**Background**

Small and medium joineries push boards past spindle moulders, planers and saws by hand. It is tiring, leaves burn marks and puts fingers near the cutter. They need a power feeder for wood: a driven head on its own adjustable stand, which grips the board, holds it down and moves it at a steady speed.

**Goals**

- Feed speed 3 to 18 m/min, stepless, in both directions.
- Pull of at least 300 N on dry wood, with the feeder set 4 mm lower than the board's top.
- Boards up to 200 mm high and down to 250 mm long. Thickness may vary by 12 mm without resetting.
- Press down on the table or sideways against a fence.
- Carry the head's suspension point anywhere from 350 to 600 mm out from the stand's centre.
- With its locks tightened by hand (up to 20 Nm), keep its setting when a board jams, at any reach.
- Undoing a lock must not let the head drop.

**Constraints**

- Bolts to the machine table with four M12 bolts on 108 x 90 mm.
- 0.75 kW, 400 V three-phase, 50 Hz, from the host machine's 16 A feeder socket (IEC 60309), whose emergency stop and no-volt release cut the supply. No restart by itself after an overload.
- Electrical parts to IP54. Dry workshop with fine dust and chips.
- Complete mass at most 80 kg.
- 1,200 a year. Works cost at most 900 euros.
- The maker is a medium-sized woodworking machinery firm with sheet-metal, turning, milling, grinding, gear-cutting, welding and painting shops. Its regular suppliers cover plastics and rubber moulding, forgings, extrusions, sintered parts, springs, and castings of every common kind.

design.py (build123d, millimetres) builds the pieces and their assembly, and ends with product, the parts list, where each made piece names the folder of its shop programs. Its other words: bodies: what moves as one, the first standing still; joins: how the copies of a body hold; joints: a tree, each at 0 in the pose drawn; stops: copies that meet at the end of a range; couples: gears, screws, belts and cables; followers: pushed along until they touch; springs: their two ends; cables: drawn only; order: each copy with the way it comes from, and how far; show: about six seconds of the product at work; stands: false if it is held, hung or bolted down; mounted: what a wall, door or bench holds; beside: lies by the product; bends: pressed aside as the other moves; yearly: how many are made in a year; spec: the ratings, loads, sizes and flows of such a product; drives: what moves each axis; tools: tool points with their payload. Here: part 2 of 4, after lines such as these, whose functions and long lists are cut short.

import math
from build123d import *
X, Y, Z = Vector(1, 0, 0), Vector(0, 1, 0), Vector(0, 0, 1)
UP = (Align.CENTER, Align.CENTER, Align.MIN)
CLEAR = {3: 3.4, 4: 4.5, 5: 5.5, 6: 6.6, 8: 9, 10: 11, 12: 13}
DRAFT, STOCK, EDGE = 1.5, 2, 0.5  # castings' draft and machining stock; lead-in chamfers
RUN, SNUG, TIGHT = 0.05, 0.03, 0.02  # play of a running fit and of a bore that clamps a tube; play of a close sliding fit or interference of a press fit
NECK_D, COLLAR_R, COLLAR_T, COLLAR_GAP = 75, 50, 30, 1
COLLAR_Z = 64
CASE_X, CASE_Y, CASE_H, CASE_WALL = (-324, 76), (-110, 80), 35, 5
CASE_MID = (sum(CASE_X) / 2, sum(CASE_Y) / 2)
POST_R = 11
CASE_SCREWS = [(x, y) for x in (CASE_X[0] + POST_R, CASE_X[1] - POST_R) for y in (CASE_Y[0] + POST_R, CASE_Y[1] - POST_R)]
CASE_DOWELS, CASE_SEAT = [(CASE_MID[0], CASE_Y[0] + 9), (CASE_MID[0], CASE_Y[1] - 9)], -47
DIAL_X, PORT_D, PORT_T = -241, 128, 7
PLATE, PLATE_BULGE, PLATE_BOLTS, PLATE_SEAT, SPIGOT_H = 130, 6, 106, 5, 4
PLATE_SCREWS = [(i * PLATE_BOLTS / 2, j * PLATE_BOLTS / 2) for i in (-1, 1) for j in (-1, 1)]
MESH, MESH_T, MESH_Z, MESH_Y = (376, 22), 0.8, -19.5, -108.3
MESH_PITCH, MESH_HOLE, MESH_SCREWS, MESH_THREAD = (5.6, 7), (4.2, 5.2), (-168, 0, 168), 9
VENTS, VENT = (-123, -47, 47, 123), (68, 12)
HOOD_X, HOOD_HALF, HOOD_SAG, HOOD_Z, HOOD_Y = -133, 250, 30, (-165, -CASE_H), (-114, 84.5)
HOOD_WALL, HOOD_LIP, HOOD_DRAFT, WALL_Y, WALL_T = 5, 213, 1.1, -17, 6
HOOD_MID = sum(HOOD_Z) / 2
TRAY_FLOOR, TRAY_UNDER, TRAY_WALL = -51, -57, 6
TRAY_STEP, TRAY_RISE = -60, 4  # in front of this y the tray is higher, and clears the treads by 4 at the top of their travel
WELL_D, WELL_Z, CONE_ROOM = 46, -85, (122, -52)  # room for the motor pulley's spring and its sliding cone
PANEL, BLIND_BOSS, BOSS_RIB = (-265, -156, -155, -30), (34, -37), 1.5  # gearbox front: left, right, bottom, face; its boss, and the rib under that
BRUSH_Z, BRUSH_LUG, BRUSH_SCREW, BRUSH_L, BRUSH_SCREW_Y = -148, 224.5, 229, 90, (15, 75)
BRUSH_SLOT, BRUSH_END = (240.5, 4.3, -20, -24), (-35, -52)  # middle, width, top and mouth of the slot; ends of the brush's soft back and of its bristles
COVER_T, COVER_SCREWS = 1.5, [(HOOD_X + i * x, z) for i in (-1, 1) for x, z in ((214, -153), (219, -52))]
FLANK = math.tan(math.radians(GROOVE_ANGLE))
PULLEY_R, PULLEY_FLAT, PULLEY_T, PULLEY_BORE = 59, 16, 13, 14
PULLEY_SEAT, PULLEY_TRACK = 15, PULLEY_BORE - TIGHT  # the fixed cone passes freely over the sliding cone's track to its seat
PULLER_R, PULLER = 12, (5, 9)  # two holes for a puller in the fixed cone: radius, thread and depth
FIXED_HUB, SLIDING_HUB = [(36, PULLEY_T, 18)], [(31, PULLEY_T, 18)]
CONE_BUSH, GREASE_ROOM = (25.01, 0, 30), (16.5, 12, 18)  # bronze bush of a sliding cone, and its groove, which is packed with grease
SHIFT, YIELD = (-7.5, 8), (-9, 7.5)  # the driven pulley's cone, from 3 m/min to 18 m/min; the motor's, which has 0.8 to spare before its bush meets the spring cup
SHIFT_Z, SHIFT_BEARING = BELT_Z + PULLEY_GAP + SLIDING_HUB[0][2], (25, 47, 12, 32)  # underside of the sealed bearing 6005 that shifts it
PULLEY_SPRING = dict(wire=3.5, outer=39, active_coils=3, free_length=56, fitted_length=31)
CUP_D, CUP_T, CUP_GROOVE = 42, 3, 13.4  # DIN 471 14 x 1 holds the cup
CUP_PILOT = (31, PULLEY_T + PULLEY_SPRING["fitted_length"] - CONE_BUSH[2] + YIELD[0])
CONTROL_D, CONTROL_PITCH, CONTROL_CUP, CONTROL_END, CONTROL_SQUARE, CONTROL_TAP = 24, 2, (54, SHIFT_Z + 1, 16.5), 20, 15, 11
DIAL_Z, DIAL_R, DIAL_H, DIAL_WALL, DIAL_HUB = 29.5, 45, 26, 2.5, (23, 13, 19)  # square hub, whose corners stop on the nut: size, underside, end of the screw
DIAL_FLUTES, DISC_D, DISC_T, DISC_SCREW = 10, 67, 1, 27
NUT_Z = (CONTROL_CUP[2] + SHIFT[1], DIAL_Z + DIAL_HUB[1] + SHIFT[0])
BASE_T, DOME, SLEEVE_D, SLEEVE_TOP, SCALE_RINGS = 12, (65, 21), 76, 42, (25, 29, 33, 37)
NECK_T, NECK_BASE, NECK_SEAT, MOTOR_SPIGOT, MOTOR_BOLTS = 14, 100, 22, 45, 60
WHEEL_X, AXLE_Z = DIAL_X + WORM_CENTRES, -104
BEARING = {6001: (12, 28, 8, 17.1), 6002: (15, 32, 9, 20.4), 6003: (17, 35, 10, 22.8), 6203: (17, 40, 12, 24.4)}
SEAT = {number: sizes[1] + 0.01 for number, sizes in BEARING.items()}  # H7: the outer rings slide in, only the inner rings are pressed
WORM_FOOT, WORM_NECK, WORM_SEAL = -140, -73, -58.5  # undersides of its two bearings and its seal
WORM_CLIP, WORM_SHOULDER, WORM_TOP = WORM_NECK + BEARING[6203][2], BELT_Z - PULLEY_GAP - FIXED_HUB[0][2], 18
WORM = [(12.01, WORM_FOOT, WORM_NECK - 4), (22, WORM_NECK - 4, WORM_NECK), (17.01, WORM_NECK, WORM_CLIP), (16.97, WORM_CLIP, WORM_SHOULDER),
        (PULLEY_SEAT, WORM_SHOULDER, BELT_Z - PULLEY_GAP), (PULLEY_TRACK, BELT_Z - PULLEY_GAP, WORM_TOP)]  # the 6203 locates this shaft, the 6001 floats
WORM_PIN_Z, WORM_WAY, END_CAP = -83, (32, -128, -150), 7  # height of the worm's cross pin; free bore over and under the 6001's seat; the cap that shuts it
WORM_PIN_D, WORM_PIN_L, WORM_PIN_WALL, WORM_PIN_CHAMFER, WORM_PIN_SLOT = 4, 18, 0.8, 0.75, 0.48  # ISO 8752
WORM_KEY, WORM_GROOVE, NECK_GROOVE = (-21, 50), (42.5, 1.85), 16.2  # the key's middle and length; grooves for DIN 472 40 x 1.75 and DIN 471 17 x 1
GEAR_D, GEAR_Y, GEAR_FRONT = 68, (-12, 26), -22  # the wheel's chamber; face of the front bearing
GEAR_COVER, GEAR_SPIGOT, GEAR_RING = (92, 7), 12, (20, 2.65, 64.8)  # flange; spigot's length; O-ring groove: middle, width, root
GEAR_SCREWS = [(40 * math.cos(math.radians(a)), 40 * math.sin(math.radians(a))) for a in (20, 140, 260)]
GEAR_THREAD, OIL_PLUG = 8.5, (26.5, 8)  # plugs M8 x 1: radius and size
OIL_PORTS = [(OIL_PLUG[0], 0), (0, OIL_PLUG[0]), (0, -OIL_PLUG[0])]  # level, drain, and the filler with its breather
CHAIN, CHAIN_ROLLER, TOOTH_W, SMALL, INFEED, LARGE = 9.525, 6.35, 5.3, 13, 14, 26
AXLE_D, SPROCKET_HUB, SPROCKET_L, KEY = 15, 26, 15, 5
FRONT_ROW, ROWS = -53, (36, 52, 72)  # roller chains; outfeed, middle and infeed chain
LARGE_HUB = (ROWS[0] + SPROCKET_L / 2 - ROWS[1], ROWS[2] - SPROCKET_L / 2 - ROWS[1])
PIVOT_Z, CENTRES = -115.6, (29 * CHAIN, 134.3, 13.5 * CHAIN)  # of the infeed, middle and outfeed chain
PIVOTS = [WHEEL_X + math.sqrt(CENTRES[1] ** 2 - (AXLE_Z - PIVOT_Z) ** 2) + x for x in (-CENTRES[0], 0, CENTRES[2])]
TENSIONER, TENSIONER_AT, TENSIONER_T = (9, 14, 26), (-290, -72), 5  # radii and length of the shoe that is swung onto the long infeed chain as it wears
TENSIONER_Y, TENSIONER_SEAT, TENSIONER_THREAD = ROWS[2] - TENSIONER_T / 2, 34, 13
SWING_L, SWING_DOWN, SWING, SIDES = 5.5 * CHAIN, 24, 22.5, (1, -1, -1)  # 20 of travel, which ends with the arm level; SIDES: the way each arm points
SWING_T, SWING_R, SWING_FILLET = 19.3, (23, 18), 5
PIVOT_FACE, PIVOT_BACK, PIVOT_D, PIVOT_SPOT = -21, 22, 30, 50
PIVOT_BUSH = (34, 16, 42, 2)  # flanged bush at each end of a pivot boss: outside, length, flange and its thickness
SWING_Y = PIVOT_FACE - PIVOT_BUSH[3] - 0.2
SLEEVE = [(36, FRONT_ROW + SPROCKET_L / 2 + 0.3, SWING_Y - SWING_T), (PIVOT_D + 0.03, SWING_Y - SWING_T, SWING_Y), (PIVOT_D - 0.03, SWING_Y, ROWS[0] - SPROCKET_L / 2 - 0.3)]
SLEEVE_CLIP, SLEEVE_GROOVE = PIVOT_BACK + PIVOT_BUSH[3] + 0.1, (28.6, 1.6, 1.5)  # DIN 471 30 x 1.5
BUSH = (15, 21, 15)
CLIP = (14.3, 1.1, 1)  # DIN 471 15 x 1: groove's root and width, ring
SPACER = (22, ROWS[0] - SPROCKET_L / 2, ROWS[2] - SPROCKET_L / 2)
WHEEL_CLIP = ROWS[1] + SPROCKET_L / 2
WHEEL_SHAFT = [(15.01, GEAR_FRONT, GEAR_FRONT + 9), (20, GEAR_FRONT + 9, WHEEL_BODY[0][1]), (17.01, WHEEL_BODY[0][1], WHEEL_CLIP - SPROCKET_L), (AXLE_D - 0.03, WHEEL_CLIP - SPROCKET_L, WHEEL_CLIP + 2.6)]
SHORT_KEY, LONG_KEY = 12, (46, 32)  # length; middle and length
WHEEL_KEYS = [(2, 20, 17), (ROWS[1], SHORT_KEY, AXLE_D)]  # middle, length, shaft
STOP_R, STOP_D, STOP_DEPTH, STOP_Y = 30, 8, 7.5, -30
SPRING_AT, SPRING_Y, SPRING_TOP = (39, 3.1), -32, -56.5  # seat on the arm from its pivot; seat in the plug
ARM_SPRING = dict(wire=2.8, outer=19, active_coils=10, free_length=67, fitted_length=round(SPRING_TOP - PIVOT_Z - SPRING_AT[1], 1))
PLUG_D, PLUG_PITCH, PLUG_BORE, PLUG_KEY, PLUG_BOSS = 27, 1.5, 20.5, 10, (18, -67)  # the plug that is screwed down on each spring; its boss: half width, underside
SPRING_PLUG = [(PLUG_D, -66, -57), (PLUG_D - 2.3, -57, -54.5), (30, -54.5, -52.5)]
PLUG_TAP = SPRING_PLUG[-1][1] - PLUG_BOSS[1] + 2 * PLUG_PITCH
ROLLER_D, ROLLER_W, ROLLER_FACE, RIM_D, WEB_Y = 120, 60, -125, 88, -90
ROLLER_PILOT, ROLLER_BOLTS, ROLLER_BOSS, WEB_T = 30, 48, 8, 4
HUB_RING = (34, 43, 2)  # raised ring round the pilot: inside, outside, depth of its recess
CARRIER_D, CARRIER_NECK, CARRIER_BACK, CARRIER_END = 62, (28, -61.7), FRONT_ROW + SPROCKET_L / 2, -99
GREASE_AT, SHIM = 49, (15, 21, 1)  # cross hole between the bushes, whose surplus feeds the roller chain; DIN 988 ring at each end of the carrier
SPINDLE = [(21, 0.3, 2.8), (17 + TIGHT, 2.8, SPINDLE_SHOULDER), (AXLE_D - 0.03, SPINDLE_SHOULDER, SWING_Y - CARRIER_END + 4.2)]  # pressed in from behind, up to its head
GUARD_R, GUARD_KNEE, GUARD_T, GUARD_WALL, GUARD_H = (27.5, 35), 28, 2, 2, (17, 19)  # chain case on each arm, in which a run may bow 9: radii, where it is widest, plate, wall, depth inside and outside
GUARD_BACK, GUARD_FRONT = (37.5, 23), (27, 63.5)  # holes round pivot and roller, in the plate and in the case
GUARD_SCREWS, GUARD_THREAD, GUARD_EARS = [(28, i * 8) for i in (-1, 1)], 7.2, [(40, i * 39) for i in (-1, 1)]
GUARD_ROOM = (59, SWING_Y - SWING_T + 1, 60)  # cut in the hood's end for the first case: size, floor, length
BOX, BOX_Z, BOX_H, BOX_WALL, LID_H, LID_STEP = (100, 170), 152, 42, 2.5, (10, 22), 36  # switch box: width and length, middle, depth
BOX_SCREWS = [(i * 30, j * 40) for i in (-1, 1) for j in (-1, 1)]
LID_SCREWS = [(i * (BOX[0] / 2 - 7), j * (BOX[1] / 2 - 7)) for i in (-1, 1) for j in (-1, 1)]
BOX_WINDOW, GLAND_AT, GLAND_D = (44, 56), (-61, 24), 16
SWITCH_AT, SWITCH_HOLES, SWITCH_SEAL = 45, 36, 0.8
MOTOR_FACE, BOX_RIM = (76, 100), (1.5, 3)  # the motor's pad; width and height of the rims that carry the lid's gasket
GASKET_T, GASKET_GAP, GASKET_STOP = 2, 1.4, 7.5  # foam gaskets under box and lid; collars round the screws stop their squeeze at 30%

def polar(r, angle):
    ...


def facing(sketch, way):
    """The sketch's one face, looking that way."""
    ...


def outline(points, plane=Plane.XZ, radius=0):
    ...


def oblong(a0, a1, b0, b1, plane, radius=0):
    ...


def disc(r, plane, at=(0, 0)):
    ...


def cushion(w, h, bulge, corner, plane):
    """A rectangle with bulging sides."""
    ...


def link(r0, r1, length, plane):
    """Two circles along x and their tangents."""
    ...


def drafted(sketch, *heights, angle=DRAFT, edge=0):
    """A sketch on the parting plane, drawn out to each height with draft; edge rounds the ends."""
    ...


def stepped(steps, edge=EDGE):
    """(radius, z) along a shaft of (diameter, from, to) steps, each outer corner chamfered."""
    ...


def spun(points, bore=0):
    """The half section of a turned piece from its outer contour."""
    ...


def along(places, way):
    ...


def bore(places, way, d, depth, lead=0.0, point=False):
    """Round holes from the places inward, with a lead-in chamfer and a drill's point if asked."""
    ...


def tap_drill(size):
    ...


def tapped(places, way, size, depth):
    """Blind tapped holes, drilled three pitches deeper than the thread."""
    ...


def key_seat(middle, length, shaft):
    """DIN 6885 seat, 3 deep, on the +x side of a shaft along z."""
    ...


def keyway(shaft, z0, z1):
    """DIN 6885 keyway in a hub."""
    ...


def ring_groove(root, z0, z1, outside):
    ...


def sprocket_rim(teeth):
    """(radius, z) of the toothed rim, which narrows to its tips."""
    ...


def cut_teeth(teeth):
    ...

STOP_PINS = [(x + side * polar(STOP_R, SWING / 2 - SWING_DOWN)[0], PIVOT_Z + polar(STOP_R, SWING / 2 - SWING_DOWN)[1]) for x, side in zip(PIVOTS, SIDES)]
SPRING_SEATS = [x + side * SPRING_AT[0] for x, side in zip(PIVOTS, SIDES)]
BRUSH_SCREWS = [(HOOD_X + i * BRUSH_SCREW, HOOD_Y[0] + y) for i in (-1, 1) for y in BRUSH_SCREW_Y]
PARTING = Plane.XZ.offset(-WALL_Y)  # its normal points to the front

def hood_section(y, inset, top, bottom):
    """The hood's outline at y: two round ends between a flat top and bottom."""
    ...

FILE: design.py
def hood_shell():
    lean = lambda y: abs(y - WALL_Y) * math.tan(math.radians(HOOD_DRAFT))
    front, back = HOOD_Y[0], HOOD_Y[1] + STOCK + 0.5
    with BuildPart() as shell:
        for y in (front, back):
            loft([hood_section(v, lean(v), HOOD_Z[1] + STOCK + 2 - lean(v), HOOD_Z[0] - 1.8 + lean(v)) for v in (WALL_Y, y)], ruled=True)
        for root, mouth in ((WALL_Y - WALL_T / 2, front - 1), (WALL_Y + WALL_T / 2, back + 1)):
            wall = lambda v: HOOD_WALL + 2 * lean(mouth) - lean(v)
            loft([hood_section(v, wall(v), HOOD_Z[1] - wall(v) + lean(mouth), HOOD_Z[0] - 5) for v in (root, mouth)], ruled=True, mode=Mode.SUBTRACT)
        lips = oblong(HOOD_X - HOOD_LIP, HOOD_X + HOOD_LIP, HOOD_Z[0] - 10, HOOD_Z[0] + 8, Plane.XZ.offset(-back))
        add(drafted(lips, back - WALL_Y - WALL_T / 2, angle=HOOD_DRAFT), mode=Mode.SUBTRACT)  # the ends' lower lips are blunt
        for i in (-1, 1):  # lugs for the brushes
            lug = [(BRUSH_LUG - 1.4, -6), (BRUSH_SCREW + 6, -6), (BRUSH_SCREW + 6, 8.5), (BRUSH_SCREW, 8.5), (BRUSH_LUG - 1.4, 2.5)]
            add(drafted(outline([(HOOD_X + i * x, BRUSH_Z + z) for x, z in lug], PARTING), WALL_Y - front, angle=HOOD_DRAFT))
        low = BRUSH_Z - STOCK
        extrude(outline([(front - 1, low), (WALL_Y - WALL_T / 2, low - lean(front)), (WALL_Y - WALL_T / 2, -200), (front - 1, -200)], Plane.YZ), amount=500, both=True, mode=Mode.SUBTRACT)
    return shell.part


def belt_tray():
    with BuildPart() as tray:
        add(drafted(oblong(CASE_X[0] - 1.5, CASE_X[1] + 1.5, TRAY_UNDER, HOOD_Z[1] - 1, PARTING), *(WALL_Y - y for y in CASE_Y), angle=HOOD_DRAFT))
        y, z, front = TRAY_STEP - TRAY_RISE - 1, TRAY_UNDER + TRAY_RISE, CASE_Y[0] - 1
        over_treads = [(TRAY_STEP, TRAY_UNDER - 1), (y, z), (front, z + (y - front) * math.tan(math.radians(HOOD_DRAFT))), (front, TRAY_UNDER - 1)]
        extrude(outline(over_treads, Plane.YZ), amount=500, both=True, mode=Mode.SUBTRACT)
    return tray.part


def housing_casting():
    with BuildPart() as casting:
        add(hood_shell())
        reach = lambda y: WALL_Y - y
        add(belt_tray())
        add(drafted(oblong(CASE_X[1] - 4, COVER_SCREWS[-1][0], TRAY_UNDER, HOOD_Z[1] - 1, PARTING), reach(CASE_Y[1]), angle=HOOD_DRAFT))  # web to the cover's rib
        left, right, bottom, face = PANEL
        add(drafted(oblong(left, right, bottom, TRAY_FLOOR, PARTING, 6), reach(face), angle=3))
        add(drafted(disc(BLIND_BOSS[0] / 2 + 1, PARTING, (WHEEL_X, AXLE_Z)), reach(BLIND_BOSS[1]), angle=3, edge=1.5))
        add(drafted(oblong(WHEEL_X - BLIND_BOSS[0] / 2, WHEEL_X + BLIND_BOSS[0] / 2, bottom + 3, AXLE_Z, PARTING), reach(face - BOSS_RIB), angle=3))  # low rib under the boss
        # Behind the wall: worm box, spring well, pivot and stop bosses, ribs for the tensioner and the cover's screws
        rear = reach(GEAR_Y[1] + STOCK)
        add(drafted(disc(GEAR_COVER[0] / 2 + 1, PARTING, (WHEEL_X, AXLE_Z)), rear))
        add(drafted(oblong(DIAL_X - 21, WHEEL_X, WORM_FOOT - 12, WORM_NECK, PARTING, 6), rear + 4))
        add(drafted(oblong(DIAL_X - 27, WHEEL_X + 30, WORM_NECK - 9, TRAY_FLOOR, PARTING, 6), rear + 3))
        add(drafted(oblong(-WELL_D / 2 - 6, WELL_D / 2 + 6, WELL_Z - 6, TRAY_FLOOR, PARTING, 4), reach(WELL_D / 2 + 5)))
        with BuildPart() as bulge:
            revolve(spun([(WELL_D / 2 + 3, WELL_Z - 6), (WELL_D / 2 + 5, WELL_Z - 3), (WELL_D / 2 + 5, TRAY_FLOOR)]), Axis.Z)
            split(bisect_by=PARTING)
        for x, pin, seat in zip(PIVOTS, STOP_PINS, SPRING_SEATS):
            add(drafted(disc(SWING_R[0] + 1, PARTING, (x, PIVOT_Z)), reach(PIVOT_FACE - STOCK), reach(PIVOT_BACK + STOCK)))
            add(drafted(link(15, 10, STOP_R, Plane((x, WALL_Y, PIVOT_Z), x_dir=(pin[0] - x, 0, pin[1] - PIVOT_Z), z_dir=-Y)), -12))
            half, under = PLUG_BOSS
            add(drafted(oblong(seat - half - 1, seat + half + 1, under, TRAY_FLOOR, PARTING, 2), reach(SPRING_Y - half), reach(SPRING_Y + half + 1)))
        add(drafted(outline([(HOOD_X - HOOD_HALF + 4, HOOD_MID), (PIVOTS[0], HOOD_MID), (PIVOTS[0], COVER_SCREWS[0][1]), (HOOD_X - HOOD_HALF + 22, BRUSH_Z), (HOOD_X - HOOD_HALF + 9, PIVOT_Z - 12)], PARTING), reach(PIVOT_BACK - 1)))
        x, z = TENSIONER_AT
        add(drafted(oblong(x - 9, x + 9, z - 9, TRAY_FLOOR + 6, PARTING, 8), reach(TENSIONER_Y + STOCK), angle=HOOD_DRAFT))
        inside = extrude(hood_section(WALL_Y, 3, HOOD_Z[1], HOOD_Z[0] + 0.5), amount=120, dir=Y, mode=Mode.PRIVATE)
        for x, z in COVER_SCREWS:
            to_wall = Plane((x, WALL_Y, z), x_dir=(x - HOOD_X, 0, 4 * (z - HOOD_MID)), z_dir=-Y)
            add(drafted(link(9, 10, 14, to_wall), reach(HOOD_Y[1] + STOCK), angle=HOOD_DRAFT) & inside)
        add(drafted(disc(GEAR_D / 2 - STOCK, Plane.XZ.offset(-GEAR_Y[1] - STOCK), (WHEEL_X, AXLE_Z)), GEAR_Y[1] - GEAR_Y[0]), mode=Mode.SUBTRACT)
    return casting.part


def case_room(z, wall):
    """The belt chamber's plan between its screw posts."""
    with BuildSketch(Plane.XY.offset(z)) as plan:
        with Locations(CASE_MID):
            Rectangle(CASE_X[1] - CASE_X[0] - 2 * wall, CASE_Y[1] - CASE_Y[0] - 2 * wall)
        for x, y in CASE_SCREWS:
            with Locations((x + math.copysign(POST_R, x - CASE_MID[0]), y + math.copysign(POST_R, y - CASE_MID[1]))):
                RectangleRounded(4 * POST_R, 4 * POST_R, POST_R, mode=Mode.SUBTRACT)
        for x, y in CASE_DOWELS:
            with Locations((x, y + math.copysign(10, y))):
                SlotCenterToCenter(20, 16, rotation=90, mode=Mode.SUBTRACT)
    return plan.sketch


def tray_core():
    top, ledge = HOOD_Z[1] + 2 * STOCK + 1, TRAY_FLOOR + TRAY_RISE
    with BuildPart() as core:
        add(drafted(case_room(top, TRAY_WALL + 0.5), TRAY_FLOOR - top, angle=2))
        extrude(outline([(TRAY_STEP + TRAY_RISE + 1, TRAY_FLOOR - 1), (TRAY_STEP, ledge), (CASE_Y[0], ledge), (CASE_Y[0], TRAY_FLOOR - 1)], Plane.YZ), amount=500, both=True, mode=Mode.SUBTRACT)
    return core.part


def make_housing():
    with BuildPart() as housing:
        add(housing_casting())
        add(tray_core(), mode=Mode.SUBTRACT)
        split(bisect_by=Plane.XY.offset(HOOD_Z[1]), keep=Keep.BOTTOM)
        split(bisect_by=Plane.XZ.offset(-HOOD_Y[1]))
        # From above
        bore((0, 0, TRAY_FLOOR), -Z, WELL_D, TRAY_FLOOR - WELL_Z)
        bore((0, 0, CONE_ROOM[1]), Z, CONE_ROOM[0], TRAY_RISE + 2)
        top = (DIAL_X, 0, TRAY_FLOOR)
        bore(top, -Z, SEAT[6203], TRAY_FLOOR - WORM_NECK, EDGE)
        bore(top, -Z, WORM_WAY[0], TRAY_FLOOR - WORM_WAY[1])
        bore((DIAL_X, 0, WORM_CLIP), Z, *WORM_GROOVE)
        flange, seat, _ = SPRING_PLUG[-1]
        plugs = [(x, SPRING_Y, seat) for x in SPRING_SEATS]
        bore(plugs, Z, flange + 0.5, HOOD_Z[1] - seat)
        bore(plugs, -Z, PLUG_D, PLUG_TAP)
        bore(plugs, -Z, PLUG_D - PLUG_PITCH, PLUG_TAP + 2 * PLUG_PITCH)
        bore([(*p, HOOD_Z[1]) for p in CASE_SCREWS], -Z, CLEAR[8], 25)
        bore([(*p, HOOD_Z[1]) for p in CASE_DOWELS], -Z, 6 - TIGHT, 25, EDGE)
        # From below
        bore([(*p, CASE_SEAT) for p in CASE_SCREWS], -Z, 14, 20)
        foot = (DIAL_X, 0, WORM_WAY[2])
        bore(foot, -Z, WORM_WAY[0], 20)
        bore(foot, Z, SEAT[6001], WORM_WAY[1] - WORM_WAY[2], EDGE)
        for i in (-1, 1):
            extrude(oblong(*sorted(HOOD_X + i * x for x in (BRUSH_LUG - 5, HOOD_HALF)), HOOD_Y[0] - 1, HOOD_Y[0] + BRUSH_L + 1, Plane.XY.offset(BRUSH_Z)), amount=-6, mode=Mode.SUBTRACT)
        bore([(*p, BRUSH_Z) for p in BRUSH_SCREWS], Z, 4, 9)
        # From the front
        bore((PIVOTS[0], GUARD_ROOM[1], PIVOT_Z), -Y, GUARD_ROOM[0], GUARD_ROOM[2])
        for y, out in ((PIVOT_FACE, -Y), (PIVOT_BACK, Y)):
            pivots = [(x, y, PIVOT_Z) for x in PIVOTS]
            bore(pivots, out, PIVOT_SPOT, 5)
            bore(pivots, -out, PIVOT_BUSH[0] - TIGHT, PIVOT_BACK - PIVOT_FACE - 2, EDGE)
        bore([(x, PIVOT_FACE, z) for x, z in STOP_PINS], Y, STOP_D - TIGHT, 20)
        # From the back
        face = (WHEEL_X, GEAR_Y[1], AXLE_Z)
        bore(face, Y, GEAR_COVER[0] + 1, 5)
        bore(face, -Y, GEAR_D, GEAR_Y[1] - GEAR_Y[0], 1)
        bore(face, -Y, SEAT[6002], GEAR_Y[1] - GEAR_FRONT)
        bore(face, -Y, 25, GEAR_Y[1] - GEAR_FRONT + 2)
        tapped([(WHEEL_X + x, GEAR_Y[1], AXLE_Z + z) for x, z in GEAR_SCREWS], -Y, 5, GEAR_THREAD)
        tapped([(x, HOOD_Y[1], z) for x, z in COVER_SCREWS], -Y, 5, 12)
        shoe = (TENSIONER_AT[0], TENSIONER_Y, TENSIONER_AT[1])
        bore(shoe, Y, TENSIONER_SEAT, 20)
        tapped(shoe, -Y, 6, TENSIONER_THREAD)
    return housing.part


def case_casting():
    with BuildPart() as casting:
        rim = -CASE_H - STOCK
        add(drafted(oblong(*CASE_X, *CASE_Y, Plane.XY.offset(rim), 4), STOCK - rim))
        with BuildPart(mode=Mode.SUBTRACT):
            add(drafted(case_room(rim, CASE_WALL), -CASE_WALL - rim, angle=2))
            for x in (0, DIAL_X):  # the roof is thicker round the two ports
                add(drafted(oblong(x - 85, x + 85, -72, 85, Plane.XY.offset(-CASE_WALL), 8), CASE_WALL - PORT_T, angle=20), mode=Mode.SUBTRACT)
        for x in (0, DIAL_X):
            add(drafted(disc(PORT_D / 2 - STOCK, Plane.XY.offset(-PORT_T), (x, 0)), PORT_T + STOCK, angle=2), mode=Mode.SUBTRACT)
    return casting.part


PORT_SCREWS = [(x + dx, dy) for x in (0, DIAL_X) for dx, dy in PLATE_SCREWS]


def make_top_case():
    with BuildPart() as case:
        add(case_casting())
        split(bisect_by=Plane.XY, keep=Keep.BOTTOM)
        split(bisect_by=Plane.XY.offset(-CASE_H))
        bore([(0, 0, 0), (DIAL_X, 0, 0)], -Z, PORT_D, PORT_T, EDGE)
        bore([(*p, 0) for p in PORT_SCREWS], -Z, 6, PORT_T)
        tapped([(*p, -CASE_H) for p in CASE_SCREWS], Z, 8, 17)
        bore([(*p, -CASE_H) for p in CASE_DOWELS], Z, 6.02, 11, EDGE, point=True)
        front = Plane((CASE_MID[0], MESH_Y, MESH_Z), x_dir=X, z_dir=-Y)
        with BuildSketch(front):
            RectangleRounded(MESH[0] + 2, MESH[1] + 2, 3.5)
        extrude(amount=3, mode=Mode.SUBTRACT)
        with BuildSketch(front):
            with Locations(*[(x, 0) for x in VENTS]):
                SlotOverall(*VENT)
        extrude(amount=-CASE_WALL, mode=Mode.SUBTRACT)
        tapped([(CASE_MID[0] + x, MESH_Y, MESH_Z) for x in MESH_SCREWS], Y, 3, MESH_THREAD)
    return case.part


MESH_HOLES = [((k - 32.5 + row % 2 / 2) * MESH_PITCH[0], row * MESH_PITCH[1] / 2) for row in range(-2, 3) for k in range(66 - row % 2)]
MESH_HOLES = [(x, y) for x, y in MESH_HOLES if all(math.hypot(x - s, y) > 5.5 for s in MESH_SCREWS)]
DIAMOND = [(MESH_HOLE[0] / 2, 0), (0, MESH_HOLE[1] / 2), (-MESH_HOLE[0] / 2, 0), (0, -MESH_HOLE[1] / 2)]


def make_vent_mesh():
    with BuildPart() as mesh:
        holes = [Wire.make_polygon([(x + a, y + b) for a, b in DIAMOND]) for x, y in MESH_HOLES]
        holes += [Wire.make_circle(CLEAR[3] / 2, Plane((x, 0, 0))) for x in MESH_SCREWS]
        extrude(Face(Wire.make_rect(*MESH), holes), amount=MESH_T, dir=Z, clean=False)
    return mesh.part


COVER_LOW, COVER_HALF, COVER_FLANGE = HOOD_Z[0] - 2.2, 214, HOOD_Y[1] - WALL_Y - WALL_T / 2  # inner face of its flange; the flange's half length and width


def make_rear_cover():
    with BuildPart() as cover:
        add(extrude(hood_section(HOOD_Y[1], 2, HOOD_Z[1], HOOD_Z[0] + 2), amount=-COVER_T, mode=Mode.PRIVATE))
        y, r = HOOD_Y[1] - COVER_T, COVER_T
        with BuildSketch(Plane.YZ.offset(HOOD_X)) as bend:
            with BuildLine():
                Polyline((y + r, HOOD_Z[0] + 3), (y + r, COVER_LOW), (HOOD_Y[1] - COVER_FLANGE, COVER_LOW), (HOOD_Y[1] - COVER_FLANGE, COVER_LOW - r), (y + 2 * r, COVER_LOW - r), (y + 2 * r, HOOD_Z[0] + 3), close=True)
            make_face()
            for corner, radius in (((y + r, COVER_LOW), r), ((y + 2 * r, COVER_LOW - r), 2 * r)):
                fillet(min(bend.vertices(), key=lambda v: math.dist((v.X, v.Y), corner)), radius)
        extrude(amount=COVER_HALF, both=True)
        bore([(x, HOOD_Y[1], z) for x, z in COVER_SCREWS], Y, CLEAR[5], COVER_T)
    return cover.part


def holder_profile():
    x, slot, top, mouth = BRUSH_SLOT
    return [(BRUSH_LUG, 0), (x + 0.5, 0), (x + 0.5, -15), (x + 4.5, -19.5), (x + 4.5, mouth), (x + slot / 2, mouth), (x + slot / 2, top), (x - slot / 2, top), (x - slot / 2, mouth), (x - 4.5, mouth), (x - 4.5, -6), (BRUSH_LUG, -6)]


def make_brush_holder():
    with BuildPart() as holder:  # x from the hood's middle
        extrude(outline(holder_profile()), amount=BRUSH_L / 2, both=True)
        bore([(BRUSH_SCREW, y - BRUSH_L / 2, 0) for y in BRUSH_SCREW_Y], -Z, CLEAR[4], 6)
    return holder.part


def plate_casting(thick):
    """The cushion-shaped plate and the spigot that neck and dial base share."""
    with BuildPart() as plate:
        add(drafted(cushion(PLATE, PLATE, PLATE_BULGE, 10, Plane.XY.offset(-STOCK)), thick + STOCK, angle=3, edge=2.5))
        add(drafted(disc(PORT_D / 2 + STOCK, Plane.XY.offset(-STOCK)), -SPIGOT_H, angle=3))
    return plate.part


PLATE_SHAPE = [(PORT_D / 2 - RUN - EDGE, -SPIGOT_H), (PORT_D / 2 - RUN, EDGE - SPIGOT_H), (PORT_D / 2 - RUN, 0), (0.72 * PLATE, 0)]


def fit_plate():
    """The seat, spigot and four sunk screws of such a plate."""
    revolve(outline([(0, -SPIGOT_H), *PLATE_SHAPE, (PLATE_SHAPE[-1][0], -10), (0, -10)]), Axis.Z, mode=Mode.SUBTRACT)
    bore([(*p, PLATE_SEAT) for p in PLATE_SCREWS], Z, 11, 15)
    bore([(*p, PLATE_SEAT) for p in PLATE_SCREWS], -Z, CLEAR[6], PLATE_SEAT)


NECK_SHAPE = [(NECK_BASE / 2, NECK_T + 1), (NECK_BASE / 2, COLLAR_Z - COLLAR_T - 5), (NECK_BASE / 2 - 4.5, COLLAR_Z - COLLAR_T - 0.5), (NECK_D / 2 - 0.02, COLLAR_Z - COLLAR_T - 0.5), (NECK_D / 2 - 0.02, COLLAR_Z - EDGE), (NECK_D / 2 - 0.02 - EDGE, COLLAR_Z)]
MOTOR_SCREWS = [polar(MOTOR_BOLTS / 2, 45 + 90 * k) for k in range(4)]


def neck_casting():
    with BuildPart() as casting:
        add(plate_casting(NECK_T))
        low = COLLAR_Z - COLLAR_T + STOCK
        revolve(spun([(NECK_BASE / 2 + STOCK + 1, NECK_T - 1), (NECK_BASE / 2 + STOCK, low - 4), (NECK_BASE / 2 - 3, low), (NECK_D / 2 + STOCK + 1, low), (NECK_D / 2 + STOCK, COLLAR_Z + STOCK)]), Axis.Z)
        revolve(spun([(42, -SPIGOT_H - STOCK), (39, NECK_SEAT - 5), (36, NECK_SEAT - STOCK)]), Axis.Z, mode=Mode.SUBTRACT)
    return casting.part


def make_motor_neck():
    with BuildPart() as neck:
        add(neck_casting())
        fit_plate()
        revolve(outline([*NECK_SHAPE, (0, COLLAR_Z), (0, COLLAR_Z + 5), (NECK_BASE, COLLAR_Z + 5), (NECK_BASE, NECK_T + 1)]), Axis.Z, mode=Mode.SUBTRACT)
        bore((0, 0, COLLAR_Z), -Z, MOTOR_SPIGOT, COLLAR_Z, EDGE)
        bore([(*p, NECK_SEAT) for p in MOTOR_SCREWS], -Z, 11, 5)
        bore([(*p, NECK_SEAT) for p in MOTOR_SCREWS], Z, CLEAR[6], COLLAR_Z)
    return neck.part


SLEEVE_SHAPE = [(SLEEVE_D / 2, DOME[1] + 0.8), (SLEEVE_D / 2, SLEEVE_TOP - EDGE), (SLEEVE_D / 2 - EDGE, SLEEVE_TOP)]
SLEEVE_BORE, CUP_ROOM = SLEEVE_D - 9, CONTROL_CUP[0] + 4


def dial_base_casting():
    with BuildPart() as casting:
        add(plate_casting(BASE_T))
        r, top = DOME
        revolve(spun([(r, BASE_T - 1), (r - 1.5, BASE_T + 5), (r - 5, top - 2), (SLEEVE_D / 2 + STOCK + 1, top - 0.5), (SLEEVE_D / 2 + STOCK, SLEEVE_TOP + STOCK)]), Axis.Z)
        with BuildPart() as pad:  # pad for a printed arrow
            with BuildSketch(Plane.XY.offset(BASE_T)):
                SlotArc(CenterArc((0, 0), r - 8, -12, 44, mode=Mode.PRIVATE), 13)
            extrude(amount=top + 0.3 - BASE_T, taper=5)
            with BuildSketch(Plane.XY.offset(top + 0.3)):  # its field lies back in a raised rim
                SlotArc(CenterArc((0, 0), r - 8, -12, 44, mode=Mode.PRIVATE), 8)
            extrude(amount=-1, taper=20, mode=Mode.SUBTRACT)
        revolve(spun([(PULLEY_R + 2, -SPIGOT_H - STOCK), (PULLEY_R + 1.5, 4), (CUP_ROOM / 2 + 2, 9), (CUP_ROOM / 2 - 1.6, 12), (CUP_ROOM / 2 - STOCK, NUT_Z[0] - STOCK)]), Axis.Z, mode=Mode.SUBTRACT)
    return casting.part


def make_dial_base():
    with BuildPart() as base:
        add(dial_base_casting())
        fit_plate()
        revolve(outline([*SLEEVE_SHAPE, (SLEEVE_BORE / 2, SLEEVE_TOP), (SLEEVE_BORE / 2, NUT_Z[1]), (0, NUT_Z[1]), (0, SLEEVE_TOP + 5), (SLEEVE_D / 2 + 5, SLEEVE_TOP + 5), (SLEEVE_D / 2 + 5, SLEEVE_SHAPE[0][1])]), Axis.Z, mode=Mode.SUBTRACT)
        for z in SCALE_RINGS:  # speed scale, read at the dial's lower edge
            ring_groove(SLEEVE_D - 0.8, z, z + 0.8, SLEEVE_D + 2)
        bore((0, 0, 0), Z, CUP_ROOM, NUT_Z[0])
        bore((0, 0, 0), Z, CONTROL_D, SLEEVE_TOP)
    return base.part


CONTROL = [CONTROL_CUP, (CONTROL_D - 3, CONTROL_CUP[2], CONTROL_CUP[2] + 4), (CONTROL_D, CONTROL_CUP[2] + 4, DIAL_Z + DIAL_HUB[1]), (CONTROL_END - RUN, DIAL_Z + DIAL_HUB[1], DIAL_Z + DIAL_HUB[2] - 0.2)]
CONTROL_BORES = [(SHIFT_BEARING[1] + 0.03, SHIFT_Z + SHIFT_BEARING[2]), (38, SHIFT_Z + SHIFT_BEARING[2] + 1.5), (16, WORM_TOP - SHIFT[0] + 1)]  # size, and height of the floor


def make_control_screw():
    with BuildPart() as screw:
        revolve(spun(stepped(CONTROL, 1)), Axis.Z)
        for k, (d, floor) in enumerate(CONTROL_BORES):
            bore((0, 0, CONTROL_CUP[1]), Z, d, floor - CONTROL_CUP[1], EDGE * (k == 0), point=k == 2)
        _, z0, z1 = CONTROL[3]
        with BuildSketch(Plane.XY.offset(z0)):
            Circle(CONTROL_D / 2)
            Rectangle(CONTROL_SQUARE - RUN, CONTROL_SQUARE - RUN, mode=Mode.SUBTRACT)
        extrude(amount=z1 - z0, mode=Mode.SUBTRACT)
        tapped((0, 0, z1), -Z, 5, CONTROL_TAP)
    return screw.part


DIAL_TOP, DIAL_WEB = DIAL_H - 1.5, DIAL_HUB[2] + 2.3  # seat of the scale disc; seat of the centre screw


def dial_hollow():
    """What the mould's core forms."""
    with BuildPart() as hollow:
        add(drafted(disc(DIAL_R - 5, Plane.XY), DIAL_TOP - DIAL_WALL, edge=1))
        under = Plane.XY.offset(DIAL_TOP - DIAL_WALL)
        half = DIAL_HUB[0] / 2
        add(drafted(oblong(-half, half, -half, half, under, 4.5), DIAL_HUB[1] - under.origin.Z), mode=Mode.SUBTRACT)
        for i in (-1, 1):
            add(drafted(disc(3.5, under, (0, i * DISC_SCREW)), -8.5), mode=Mode.SUBTRACT)
        with BuildSketch(Plane.XY.offset(DIAL_HUB[1])):
            Circle(CONTROL_END / 2 + 0.15)
            Rectangle(CONTROL_SQUARE + 0.2, CONTROL_SQUARE + 0.2, mode=Mode.INTERSECT)
        extrude(amount=DIAL_HUB[2] - DIAL_HUB[1], taper=0.6)
    return hollow.part


def make_dial():
    with BuildPart() as dial:
        with BuildSketch(mode=Mode.PRIVATE) as plan:
            Circle(DIAL_R + 0.5)
            with PolarLocations(DIAL_R + 12, DIAL_FLUTES):
                Circle(14, mode=Mode.SUBTRACT)
            fillet(plan.vertices(), 4)
        add(drafted(plan.sketch, DIAL_H, angle=1, edge=2))
        add(drafted(disc(DISC_D / 2 + 0.5, Plane.XY.offset(DIAL_H)), DIAL_TOP - DIAL_H, angle=3), mode=Mode.SUBTRACT)
        add(dial_hollow(), mode=Mode.SUBTRACT)
        bore((0, 0, DIAL_TOP), -Z, CONTROL_SQUARE + 2, DIAL_TOP - DIAL_WEB)
        bore((0, 0, DIAL_TOP), -Z, CLEAR[5], DIAL_TOP)
        bore([(0, i * DISC_SCREW, DIAL_TOP) for i in (-1, 1)], -Z, 2.3, 9.5)
    return dial.part


DISC_TICKS = [(polar(DISC_D / 2 - 2, a), polar(DISC_D / 2 - (9 if a % 60 == 0 else 6), a)) for a in range(0, 360, 20)]


def make_scale_disc():
    with BuildPart() as scale_disc:
        Cylinder(DISC_D / 2, DISC_T, align=UP)
        bore([(0, i * DISC_SCREW, 0) for i in (-1, 1)], Z, 3.2, DISC_T)
        with BuildSketch(Plane.XY.offset(DISC_T)):
            for a, b in DISC_TICKS:
                with Locations((Vector(a) + Vector(b)) / 2):
                    Rectangle(math.dist(a, b), 0.3, rotation=math.degrees(math.atan2(a[1], a[0])))
        extrude(amount=-0.3, mode=Mode.SUBTRACT)
    return scale_disc.part


def cone_face():
    """(radius, z) of a pulley cone from its middle over the rim to its back."""
    return [(PULLEY_FLAT, 0), (PULLEY_R, (PULLEY_R - PULLEY_FLAT) * FLANK), (PULLEY_R, PULLEY_T - EDGE), (PULLEY_R - EDGE, PULLEY_T)]


def pulley_cone(hub, size):
    with BuildPart() as cone:
        revolve(spun([*cone_face(), (hub[0][0] / 2, PULLEY_T), *stepped(hub)[1:]]), Axis.Z)
        bore((0, 0, 0), Z, size, hub[-1][2], EDGE)
        bore((0, 0, hub[-1][2]), -Z, size, 2, EDGE)
    return cone.part


def make_fixed_cone():
    with BuildPart() as cone:
        add(pulley_cone(FIXED_HUB, PULLEY_SEAT - TIGHT))
        keyway(PULLEY_BORE, 0, FIXED_HUB[-1][2])
        tapped([(0, i * PULLER_R, 0) for i in (-1, 1)], Z, *PULLER)
    return cone.part


def make_sliding_cone():
    return pulley_cone(SLIDING_HUB, SHIFT_BEARING[0] - TIGHT)


def make_cone_bush():
    with BuildPart() as bush:
        revolve(spun(stepped([CONE_BUSH])), Axis.Z)
        bore((0, 0, 0), Z, PULLEY_BORE + 0.03, CONE_BUSH[2], EDGE)
        bore((0, 0, GREASE_ROOM[1]), Z, GREASE_ROOM[0], GREASE_ROOM[2] - GREASE_ROOM[1])
        keyway(PULLEY_BORE, 0, CONE_BUSH[2])
    return bush.part


SPRING_CUP = [(CUP_D, -CUP_T, 0), (CUP_PILOT[0], 0, CUP_PILOT[1])]


def make_spring_cup():
    with BuildPart() as cup:
        revolve(spun(stepped(SPRING_CUP)), Axis.Z)
        bore((0, 0, CUP_PILOT[1]), -Z, PULLEY_BORE + 0.03, CUP_PILOT[1] + CUP_T, EDGE)
    return cup.part


def coil_spring(spring):
    with BuildPart() as coil:
        revolve(oblong(spring["outer"] / 2 - spring["wire"], spring["outer"] / 2, 0, spring["fitted_length"], Plane.XZ), Axis.Z)
    return coil.part


def make_pulley_spring():
    return coil_spring(PULLEY_SPRING)


def make_arm_spring():
    return coil_spring(ARM_SPRING)


def make_spring_plug():
    with BuildPart() as plug:
        revolve(spun(stepped(SPRING_PLUG, 0.8)), Axis.Z)
        low, top = SPRING_PLUG[0][1], SPRING_PLUG[-1][2]
        bore((0, 0, low), Z, PLUG_BORE, SPRING_TOP - low, EDGE)
        socket_key(PLUG_KEY, top, top - SPRING_TOP)
    return plug.part

def make_worm_shaft():
    with BuildPart() as shaft:
        revolve(spun(stepped(WORM, 0.6)), Axis.Z)
        ring_groove(NECK_GROOVE, WORM_CLIP, WORM_CLIP + CLIP[1], 18)
        key_seat(*WORM_KEY, PULLEY_BORE)
        bore((0, -10, WORM_PIN_Z), Y, WORM_PIN_D, 20)
    return shaft.part


def make_wheel_shaft():
    with BuildPart() as shaft:
        revolve(spun(stepped(WHEEL_SHAFT)), Axis.Z)
        for seat in WHEEL_KEYS:
            key_seat(*seat)
        ring_groove(CLIP[0], WHEEL_CLIP, WHEEL_CLIP + CLIP[1], AXLE_D + 1)
    return shaft.part


GEAR_COVER_SHAPE = [(GEAR_D - RUN, GEAR_Y[1] - GEAR_SPIGOT, GEAR_Y[1]), (GEAR_COVER[0], GEAR_Y[1], GEAR_Y[1] + GEAR_COVER[1])]


def make_gear_cover():
    with BuildPart() as cover:  # z is the head's y, y the head's -z
        revolve(spun(stepped(GEAR_COVER_SHAPE, 1)), Axis.Z)
        inner, outer = GEAR_COVER_SHAPE[0][1], GEAR_COVER_SHAPE[1][2]
        middle, width, root = GEAR_RING
        ring_groove(root, middle - width / 2, middle + width / 2, GEAR_D + 1)
        bore((0, 0, inner), Z, SEAT[6003], BEARING[6003][2], EDGE)
        bore((0, 0, outer), -Z, 30, outer - inner, EDGE)  # shaft seal 17 x 30
        bore([(x, -z, outer) for x, z in GEAR_SCREWS], -Z, CLEAR[5], GEAR_COVER[1])
        bore([(*p, outer) for p in OIL_PORTS], -Z, OIL_PLUG[1], outer - inner)
    return cover.part


STOP_SLOT = SWING / 2 - math.degrees(0.1 / STOP_R)  # half the arc of the stop slot


def swing_casting():
    seat = lambda dx, dz, i: (lambda v: (v.X, i * v.Y))(Vector(SPRING_AT[0] + dx, SPRING_AT[1] + dz).rotate(Axis.Z, SWING_DOWN))
    side = lambda i: [(0, seat(-12, 0, i)[1]), seat(-12, 0, i), seat(12, 0, i), (SWING_L + 8, i * 12)]
    parting = SWING_Y - SPRING_Y
    with BuildPart() as casting:  # alike on both sides, so that it serves pointing left or right
        with BuildSketch(Plane.XY.offset(parting), mode=Mode.PRIVATE) as plan:
            add(outline(side(1) + side(-1)[::-1], Plane.XY))
            Circle(SWING_R[0])
            with Locations((SWING_L, 0)):
                Circle(SWING_R[1])
            fillet([v for v in plan.vertices() if abs(v.Y) > 1], SWING_FILLET)
        add(drafted(plan.sketch, SWING_T + STOCK - parting, -STOCK - parting))
        for i in (-1, 1):  # pegs for the spring
            foot, tip = (Vector(*seat(0, dz, i), parting) for dz in (-2, 7))
            with along(foot, tip - foot):
                Cone(6, 4.6, (tip - foot).length, align=UP)
    return casting.part


def make_swing_arm():
    with BuildPart() as arm:
        add(swing_casting())
        split(bisect_by=Plane.XY)
        split(bisect_by=Plane.XY.offset(SWING_T), keep=Keep.BOTTOM)
        bore((0, 0, SWING_T), -Z, PIVOT_D, SWING_T, EDGE)
        head, _, sink = SPINDLE[0]
        bore((SWING_L, 0, 0), Z, head + 1, sink)
        bore((SWING_L, 0, sink), Z, SPINDLE[1][0] - TIGHT, SWING_T, EDGE)
        with BuildSketch():
            SlotArc(CenterArc((0, 0), STOP_R, -STOP_SLOT, 2 * STOP_SLOT, mode=Mode.PRIVATE), STOP_D + 0.2)
        extrude(amount=STOP_DEPTH, mode=Mode.SUBTRACT)
        tapped([(*p, SWING_T) for p in GUARD_SCREWS], -Z, 4, GUARD_THREAD)
    return arm.part


def guard_plan(inset=0):
    """The chain case's outline: close round the pivot, wide along the runs."""
    r0, r1 = (r - inset for r in GUARD_R)
    a = math.degrees(math.acos((r0 - r1) / GUARD_KNEE))
    with BuildSketch() as plan:
        with BuildLine():
            ThreePointArc(polar(r0, a), (-r0, 0), polar(r0, -a))
            for i in (-1, 1):
                knee = [Vector(polar(r1, i * b)) + X * GUARD_KNEE for b in (a, (a + 90) / 2, 90)]
                Line(polar(r0, i * a), knee[0])
                ThreePointArc(*knee)
                Line(knee[2], (SWING_L, i * r1))
            ThreePointArc((SWING_L, -r1), (SWING_L + r1, 0), (SWING_L, r1))
        make_face()
    return plan.sketch


def guard_ears():
    with BuildSketch() as ears:
        with Locations((GUARD_EARS[0][0], 0)):
            SlotCenterToCenter(math.dist(*GUARD_EARS), 10, rotation=90)
    return ears.sketch


def make_chain_plate():
    with BuildPart() as plate:
        extrude(facing(guard_plan() + guard_ears(), Z), amount=GUARD_T)
        for x, d in zip((0, SWING_L), GUARD_BACK):
            bore((x, 0, 0), Z, d, GUARD_T)
        bore([(*p, 0) for p in GUARD_SCREWS], Z, 4.2, GUARD_T)
        bore([(*p, 0) for p in GUARD_EARS], Z, 3, GUARD_T)
    return plate.part


def guard_hollow():
    return drafted(guard_plan(GUARD_WALL), GUARD_H[0], angle=0.6, edge=0.5)


def make_chain_case():
    with BuildPart() as case:
        add(drafted(guard_plan(), GUARD_H[1], angle=0.6, edge=1.5))
        add(drafted(guard_ears(), GUARD_T))
        add(guard_hollow(), mode=Mode.SUBTRACT)
        for x, d in zip((0, SWING_L), GUARD_FRONT):
            bore((x, 0, 0), Z, d, GUARD_H[1])
        bore([(*p, 0) for p in GUARD_EARS], Z, 3.2, GUARD_T)
    return case.part


def make_pivot_sleeve():
    with BuildPart() as sleeve:
        revolve(spun(stepped(SLEEVE)), Axis.Z)
        bore((0, 0, SLEEVE[0][1]), Z, BUSH[1] - TIGHT, 100, EDGE)
        bore((0, 0, SLEEVE[-1][2]), -Z, BUSH[1] - TIGHT, 2, EDGE)
        ring_groove(SLEEVE_GROOVE[0], SLEEVE_CLIP, SLEEVE_CLIP + SLEEVE_GROOVE[1], PIVOT_D + 1)
    return sleeve.part


def pivot_features(row):
    """Ends, key seats and circlip grooves of a pivot shaft that reaches to that rear row."""
    front, back = FRONT_ROW - SPROCKET_L / 2, ROWS[row] + SPROCKET_L / 2
    seats = [(FRONT_ROW, SHORT_KEY), *[LONG_KEY] * bool(row), (ROWS[row], SHORT_KEY)]
    return [(AXLE_D - RUN, front - 2.6, back + 2.6)], [(*seat, AXLE_D) for seat in seats], [front - CLIP[1], back]


def pivot_shaft(row):
    steps, seats, grooves = pivot_features(row)
    with BuildPart() as shaft:
        revolve(spun(stepped(steps)), Axis.Z)
        for seat in seats:
            key_seat(*seat)
        for z in grooves:
            ring_groove(CLIP[0], z, z + CLIP[1], AXLE_D + 1)
    return shaft.part


def make_pivot_shaft():
    return pivot_shaft(0)


def make_long_pivot_shaft():
    return pivot_shaft(2)


def make_shaft_spacer():
    with BuildPart() as spacer:
        revolve(spun(stepped([SPACER]), AXLE_D + 0.5), Axis.Z)
    return spacer.part


def sprocket_shape(teeth):
    r, (low, top) = SPROCKET_HUB / 2, LARGE_HUB if teeth == LARGE else (-SPROCKET_L / 2, SPROCKET_L / 2)
    return [(r - EDGE, low), (r, low + EDGE), (r, -TOOTH_W / 2), *sprocket_rim(teeth), (r, TOOTH_W / 2), (r, top - EDGE), (r - EDGE, top)]


def chain_wheel(teeth):
    shape = sprocket_shape(teeth)
    low, top = shape[0][1], shape[-1][1]
    with BuildPart() as wheel:
        revolve(spun(shape), Axis.Z)
        cut_teeth(teeth)
        bore((0, 0, top), -Z, AXLE_D, top - low, EDGE)
        keyway(AXLE_D, low, top)
    return wheel.part


def make_sprocket():
    return chain_wheel(SMALL)


def make_infeed_sprocket():
    return chain_wheel(INFEED)


def make_large_sprocket():
    return chain_wheel(LARGE)


def make_chain_tensioner():
    with BuildPart() as shoe:  # it runs on the chain's rollers, between the plates
        extrude(facing(link(*TENSIONER, Plane.XY), Z), amount=TENSIONER_T)
        bore((0, 0, 0), Z, CLEAR[6], TENSIONER_T)
    return shoe.part


def carrier_shape():
    back, body, web, end = (FRONT_ROW - y for y in (CARRIER_BACK, CARRIER_NECK[1], WEB_Y, CARRIER_END))
    r, neck, pilot = CARRIER_D / 2, CARRIER_NECK[0] / 2, (ROLLER_PILOT - RUN) / 2
    return [(neck - EDGE, back), (neck, back + EDGE), (neck, -TOOTH_W / 2), *sprocket_rim(SMALL), (neck, TOOTH_W / 2), (neck, body), (r - EDGE, body), (r, body + EDGE),
            (r, web - EDGE), (r - EDGE, web), (pilot, web), (pilot, end - 1), (pilot - 1, end)]


def make_roller_carrier():
    with BuildPart() as carrier:
        shape = carrier_shape()
        revolve(spun(shape), Axis.Z)
        cut_teeth(SMALL)
        bore((0, 0, shape[-1][1]), -Z, BUSH[1] - TIGHT, 60, EDGE)
        bore((0, 0, shape[0][1]), Z, BUSH[1] - TIGHT, 2, EDGE)
        tapped([(i * ROLLER_BOLTS / 2, 0, FRONT_ROW - WEB_Y) for i in (-1, 1)], -Z, 8, 16)
    return carrier.part


SPINDLE_CLIP = SWING_Y - CARRIER_END + SHIM[2] + 0.2


def make_roller_spindle():
    with BuildPart() as spindle:
        revolve(spun(stepped(SPINDLE)), Axis.Z)
        ring_groove(CLIP[0], SPINDLE_CLIP, SPINDLE_CLIP + CLIP[1], AXLE_D + 1)
        end = (0, 0, SPINDLE[-1][2])
        bore(end, -Z, 6, 8)
        bore(end, -Z, tap_drill(6), SPINDLE[-1][2] - GREASE_AT + 2, point=True)
        bore((0, 0, GREASE_AT), X, 3, AXLE_D)
    return spindle.part


ROLLER_Z = (WEB_Y - ROLLER_FACE - ROLLER_W, WEB_Y - ROLLER_FACE)  # from the back of the web


def rim_outside():
    return [(RIM_D / 2 + 0.5 - abs(z) * 0.018, z) for z in (ROLLER_Z[0], 0, ROLLER_Z[1])]


def hub_casting():
    with BuildPart() as casting:
        back, front = ROLLER_Z
        r = RIM_D / 2 - 3.5
        revolve(outline([*rim_outside(), (r + 1, front), (r, WEB_T + 1.5), (r - 1.5, WEB_T), (0, WEB_T), (0, 0), (r - 1.5, 0), (r, -1.5), (r + 1, back)]), Axis.Z)
        web = Plane.XY.offset(WEB_T)
        add(drafted(disc(HUB_RING[1] / 2, web), ROLLER_BOSS - WEB_T, angle=4))
        for i in (-1, 1):
            add(drafted(disc(8.5, web, (i * ROLLER_BOLTS / 2, 0)), ROLLER_BOSS - WEB_T, angle=4))
        for a, b in ((r + 1.5, 1.8), (1.8, r + 1.5)):  # ribs
            add(drafted(oblong(-a, a, -b, b, web), ROLLER_BOSS - WEB_T - 0.5, angle=5))
        add(drafted(disc(HUB_RING[0] / 2 + 0.2, Plane.XY.offset(ROLLER_BOSS)), -HUB_RING[2], angle=5), mode=Mode.SUBTRACT)
        revolve(spun([(ROLLER_PILOT / 2 - 0.8, 0), (ROLLER_PILOT / 2 - 0.3, ROLLER_BOSS)]), Axis.Z, mode=Mode.SUBTRACT)
        with Locations(*[(i * ROLLER_BOLTS / 2, 0, 0) for i in (-1, 1)]):
            Cone(4.3, 4.8, ROLLER_BOSS, align=UP, mode=Mode.SUBTRACT)
    return casting.part


def make_roller_hub():
    with BuildPart() as hub:
        add(hub_casting())
        bore((0, 0, 0), Z, ROLLER_PILOT, ROLLER_BOSS, EDGE)
    return hub.part


def make_roller_tread():
    with BuildPart() as tread:
        (back, front), r = ROLLER_Z, ROLLER_D / 2
        revolve(outline([*rim_outside(), (r - 1.5, front), (r, front - 1.5), (r, back + 1.5), (r - 1.5, back)]), Axis.Z)
    return tread.part


def box_opening(z):
    with BuildSketch(Plane.XY.offset(z)) as plan:
        Rectangle(BOX[0] - 2 * BOX_WALL, BOX[1] - 2 * BOX_WALL)
        for x, y in LID_SCREWS:  # corner bosses
            with Locations((x + math.copysign(3, x), y + math.copysign(3, y))):
                RectangleRounded(15, 15, 3, mode=Mode.SUBTRACT)
    return plan.sketch


def box_rim(z):
    w, h = (size / 2 + BOX_RIM[0] for size in BOX)
    return oblong(-w, w, -h, h, Plane.XY.offset(z), 4 + BOX_RIM[0])


def box_hollow():
    """What the mould's core forms in the switch box."""
    with BuildPart() as hollow:
        add(drafted(box_opening(BOX_H), 3 - BOX_H, angle=1))
        with Locations(*[(*p, BOX_H - 17) for p in LID_SCREWS]):
            Cone(1.6, 1.8, 17, align=UP)
    return hollow.part


def box_moulding():
    with BuildPart() as box:  # z points away from the motor, y up
        w, h = BOX[0] / 2, BOX[1] / 2
        add(drafted(oblong(-w, w, -h, h, Plane.XY.offset(BOX_H), 4), -BOX_H, angle=1, edge=1.5))
        for y0, y1 in ((-47, 6), (28, 76)):  # raised panels on both sides
            add(drafted(oblong(-w - BOX_RIM[0], w + BOX_RIM[0], y0, y1, Plane.XY.offset(BOX_H)), -BOX_H + 8, angle=1))
        add(drafted(box_rim(BOX_H), -BOX_RIM[1], angle=1))
        with Locations(*BOX_SCREWS):
            Cylinder(GASKET_STOP / 2, GASKET_GAP, align=(Align.CENTER, Align.CENTER, Align.MAX))
        add(box_hollow(), mode=Mode.SUBTRACT)
        with Locations(*[(x + math.copysign(1.2, x), y + math.copysign(1.2, y), 0) for x, y in LID_SCREWS]):  # the corner bosses are cored from behind
            Cone(3.1, 2.7, BOX_H - 19, align=UP, mode=Mode.SUBTRACT)
        with BuildSketch():
            RectangleRounded(*BOX_WINDOW, 4)
            with Locations(*BOX_SCREWS):
                Circle(CLEAR[4] / 2)
        extrude(amount=3, both=True, mode=Mode.SUBTRACT)
    return box.part


def make_switch_box():
    with BuildPart() as box:
        add(box_moulding())
        bore((-BOX[0], *GLAND_AT), X, GLAND_D + 0.5, 2 * BOX[0])
    return box.part


def lid_form(inset):
    """The lid's outside, or with the wall as inset its hollow."""
    with BuildPart() as form:
        w, h = BOX[0] / 2 - inset, BOX[1] / 2 - inset
        add(drafted(oblong(-w, w, -h, h, Plane.XY, 4 - inset / 2), LID_H[0] - inset, angle=2, edge=1))
        add(drafted(oblong(2 - w, w - 2, LID_STEP - h, h - 14, Plane.XY.offset(LID_H[0] - inset), 5 - inset), LID_H[1] - LID_H[0], angle=8, edge=0.8))
    return form.part


def lid_guides():
    """Ribs that reach past the gasket and centre the lid in the box."""
    with BuildPart() as guides:
        for turn, half, places in ((0, BOX[0] / 2, (-55, 0, 55)), (90, BOX[1] / 2, (-20, 20))):
            wall = half - BOX_WALL
            rib = outline([(wall - 2.5, LID_H[0] - 1), (wall - 2.2, -5), (wall - 0.7, -5), (wall - 0.2, 0), (wall + 0.5, 0), (wall + 0.5, LID_H[0] - 1)])
            tapered = extrude(rib, amount=1, both=True, mode=Mode.PRIVATE) & drafted(oblong(0, half + 2, -0.9, 0.9, Plane.XY.offset(LID_H[0])), -2 * LID_H[0], angle=1)
            add([Rot(0, 0, way) * Pos(0, y, 0) * tapered for way in (turn, turn + 180) for y in places])
    return guides.part


def lid_hollow():
    with BuildPart() as hollow:
        add(lid_form(BOX_WALL))
        for x, y in LID_SCREWS:
            at = (x + math.copysign(1, x), y + math.copysign(1, y))
            add(drafted(oblong(at[0] - 5.5, at[0] + 5.5, at[1] - 5.5, at[1] + 5.5, Plane.XY.offset(LID_H[0]), 2.5), -LID_H[0], angle=1), mode=Mode.SUBTRACT)
        add(lid_guides(), mode=Mode.SUBTRACT)
    return hollow.part


def make_switch_lid():
    with BuildPart() as lid:
        add(lid_form(0))
        add(drafted(box_rim(0), BOX_RIM[1], angle=2))
        add(lid_hollow(), mode=Mode.SUBTRACT)
        add(lid_guides())
        with Locations(*[(*p, -GASKET_GAP) for p in LID_SCREWS]):
            Cylinder(GASKET_STOP / 2, GASKET_GAP, align=UP)
            Cone(2.4, 2.7, LID_H[0] + GASKET_GAP, align=UP, mode=Mode.SUBTRACT)
        with BuildSketch(Plane.XY.offset(LID_H[1])):  # for the cam switch
            with Locations((0, SWITCH_AT)):
                Circle(5)
                with GridLocations(SWITCH_HOLES, SWITCH_HOLES, 2, 2):
                    Circle(CLEAR[4] / 2)
        extrude(amount=-BOX_WALL, mode=Mode.SUBTRACT)
    return lid.part


LID_WINDOW = (BOX[0] / 2 - BOX_WALL, BOX[1] / 2 - BOX_WALL, 10.5)  # half sizes of the lid gasket's opening, and its corner pads


def lid_window():
    w, h, pad = LID_WINDOW
    corner = [(w, h - pad), (w - pad, h - pad), (w - pad, h)]
    return [(i * x, j * y) for i, j in ((1, 1), (-1, 1), (-1, -1), (1, -1)) for x, y in corner[::i * j]]


def make_lid_gasket():
    with BuildPart() as gasket:
        extrude(box_rim(0), amount=GASKET_T)
        extrude(outline(lid_window(), Plane.XY, 1), amount=GASKET_T, mode=Mode.SUBTRACT)
        bore([(*p, 0) for p in LID_SCREWS], Z, GASKET_STOP, GASKET_T)
    return gasket.part


def make_box_gasket():
    with BuildPart() as gasket:
        with BuildSketch():
            RectangleRounded(*MOTOR_FACE, 4)
            RectangleRounded(*BOX_WINDOW, 4, mode=Mode.SUBTRACT)
            with Locations(*BOX_SCREWS):
                Circle(GASKET_STOP / 2, mode=Mode.SUBTRACT)
        extrude(amount=GASKET_T)
    return gasket.part


# ---- Bought parts
def socket_key(across, top, depth):
    with BuildSketch(Plane.XY.offset(top)) as key:
        RegularPolygon(across / 2, 6, major_radius=False)
    extrude(key.sketch, amount=-depth, mode=Mode.SUBTRACT)


def shank(size, length):
    return [(size / 2 - 0.12 * min(size, 5), -length), (size / 2, 0.12 * min(size, 5) - length), (size / 2, 0)]


def cap_screw(size, length):
    head, key = {4: (7, 3), 5: (8.5, 4), 6: (10, 5), 8: (13, 6), 10: (16, 8)}[size]
    with BuildPart() as screw:
        revolve(spun([*shank(size, length), (head / 2, 0), (head / 2, 0.9 * size), (0.45 * head, size)]), Axis.Z)
        socket_key(key, size, 0.55 * size)
    return screw.part


def button_screw(size, length):
    with BuildPart() as screw:
        r, high = 0.95 * size, 0.55 * size
        revolve(spun([*shank(size, length), (r, 0), (r, 0.15 * high), (0.8 * r, 0.6 * high), (0.45 * r, high)]), Axis.Z)
        socket_key({3: 2, 4: 2.5, 5: 3}[size], high, 0.6 * high)
    return screw.part


def hex_bolt(size, length, across, high):
    with BuildPart() as bolt:
        with BuildSketch():
            RegularPolygon(across / 2, 6, major_radius=False)
        extrude(amount=high)
        revolve(spun([(0.6 * across, 0), (0.6 * across, high - 0.8), (0.48 * across, high)]), Axis.Z, mode=Mode.INTERSECT)
        revolve(spun(shank(size, length)), Axis.Z)
    return bolt.part


def hex_nut(size, across, high):
    with BuildPart() as nut:
        with BuildSketch():
            RegularPolygon(across / 2, 6, major_radius=False)
            Circle(size / 2, mode=Mode.SUBTRACT)
        extrude(amount=high)
    return nut.part


def set_screw(size, length):
    with BuildPart() as screw:
        revolve(spun(shank(size, length)), Axis.Z)
        socket_key(size / 2, 0, 0.39 * length)
    return screw.part


def tapping_screw(size, length):
    with BuildPart() as screw:
        r = 0.95 * size
        revolve(spun([(0.1 * size, -length), (size / 2, 0.8 * size - length), (size / 2, 0), (r, 0), (r, 0.45 * size), (0.65 * r, 0.83 * size)]), Axis.Z)
        with Locations((0, 0, 0.83 * size)):
            for turn in (0, 90):
                Box(r, 0.2 * size, 0.8 * size, rotation=(0, 0, turn), mode=Mode.SUBTRACT)
    return screw.part


def sleeve_of(inner, outer, z0, z1, edge=0.0):
    """Pins, studs, bushes and rings."""
    with BuildPart() as ring:
        revolve(outline([(inner / 2, z0), *stepped([(outer, z0, z1)], edge), (inner / 2, z1)]), Axis.Z)
    return ring.part


def bearing_ring(number, outer):
    d, outside, width, shoulder = BEARING[number]
    with BuildPart() as ring:
        if outer:
            revolve(spun(stepped([(outside, 0, width)], 0.4), shoulder + 0.2), Axis.Z)
            for z in (0, width - 0.3):  # the seals lie back from the faces
                bore((0, 0, z), Z, outside - (shoulder - d), 0.3)
        else:
            revolve(outline([(d / 2 + 0.4, 0), (shoulder / 2, 0), (shoulder / 2, width), (d / 2 + 0.4, width), (d / 2, width - 0.4), (d / 2, 0.4)]), Axis.Z)
    return ring.part


def thrust_washer(sizes, with_balls):
    d, outside, high = sizes
    with BuildPart() as washer:
        if with_balls:
            add(sleeve_of(d + 1, outside, 0, 2.7, 0.4))
            add(sleeve_of(d + 3, outside - 3, 2.7, high - 2.75))
        else:
            add(sleeve_of(d, outside - 0.2, high - 2.7, high, 0.4))
    return washer.part


def shift_ring(outer):
    d, outside, width, shoulder = SHIFT_BEARING
    with BuildPart() as ring:
        if outer:
            add(sleeve_of(shoulder + 0.2, outside, 0, width, 0.5))
            bore((0, 0, 0), Z, shoulder + 6.2, width - 3.97)
            bore((0, 0, width), -Z, outside - (shoulder - d), 0.3)  # the seals lie back from the faces
        else:
            add(sleeve_of(d, shoulder, 0, width))
            add(sleeve_of(d, shoulder + 6, 0.3, width - 4))
    return ring.part
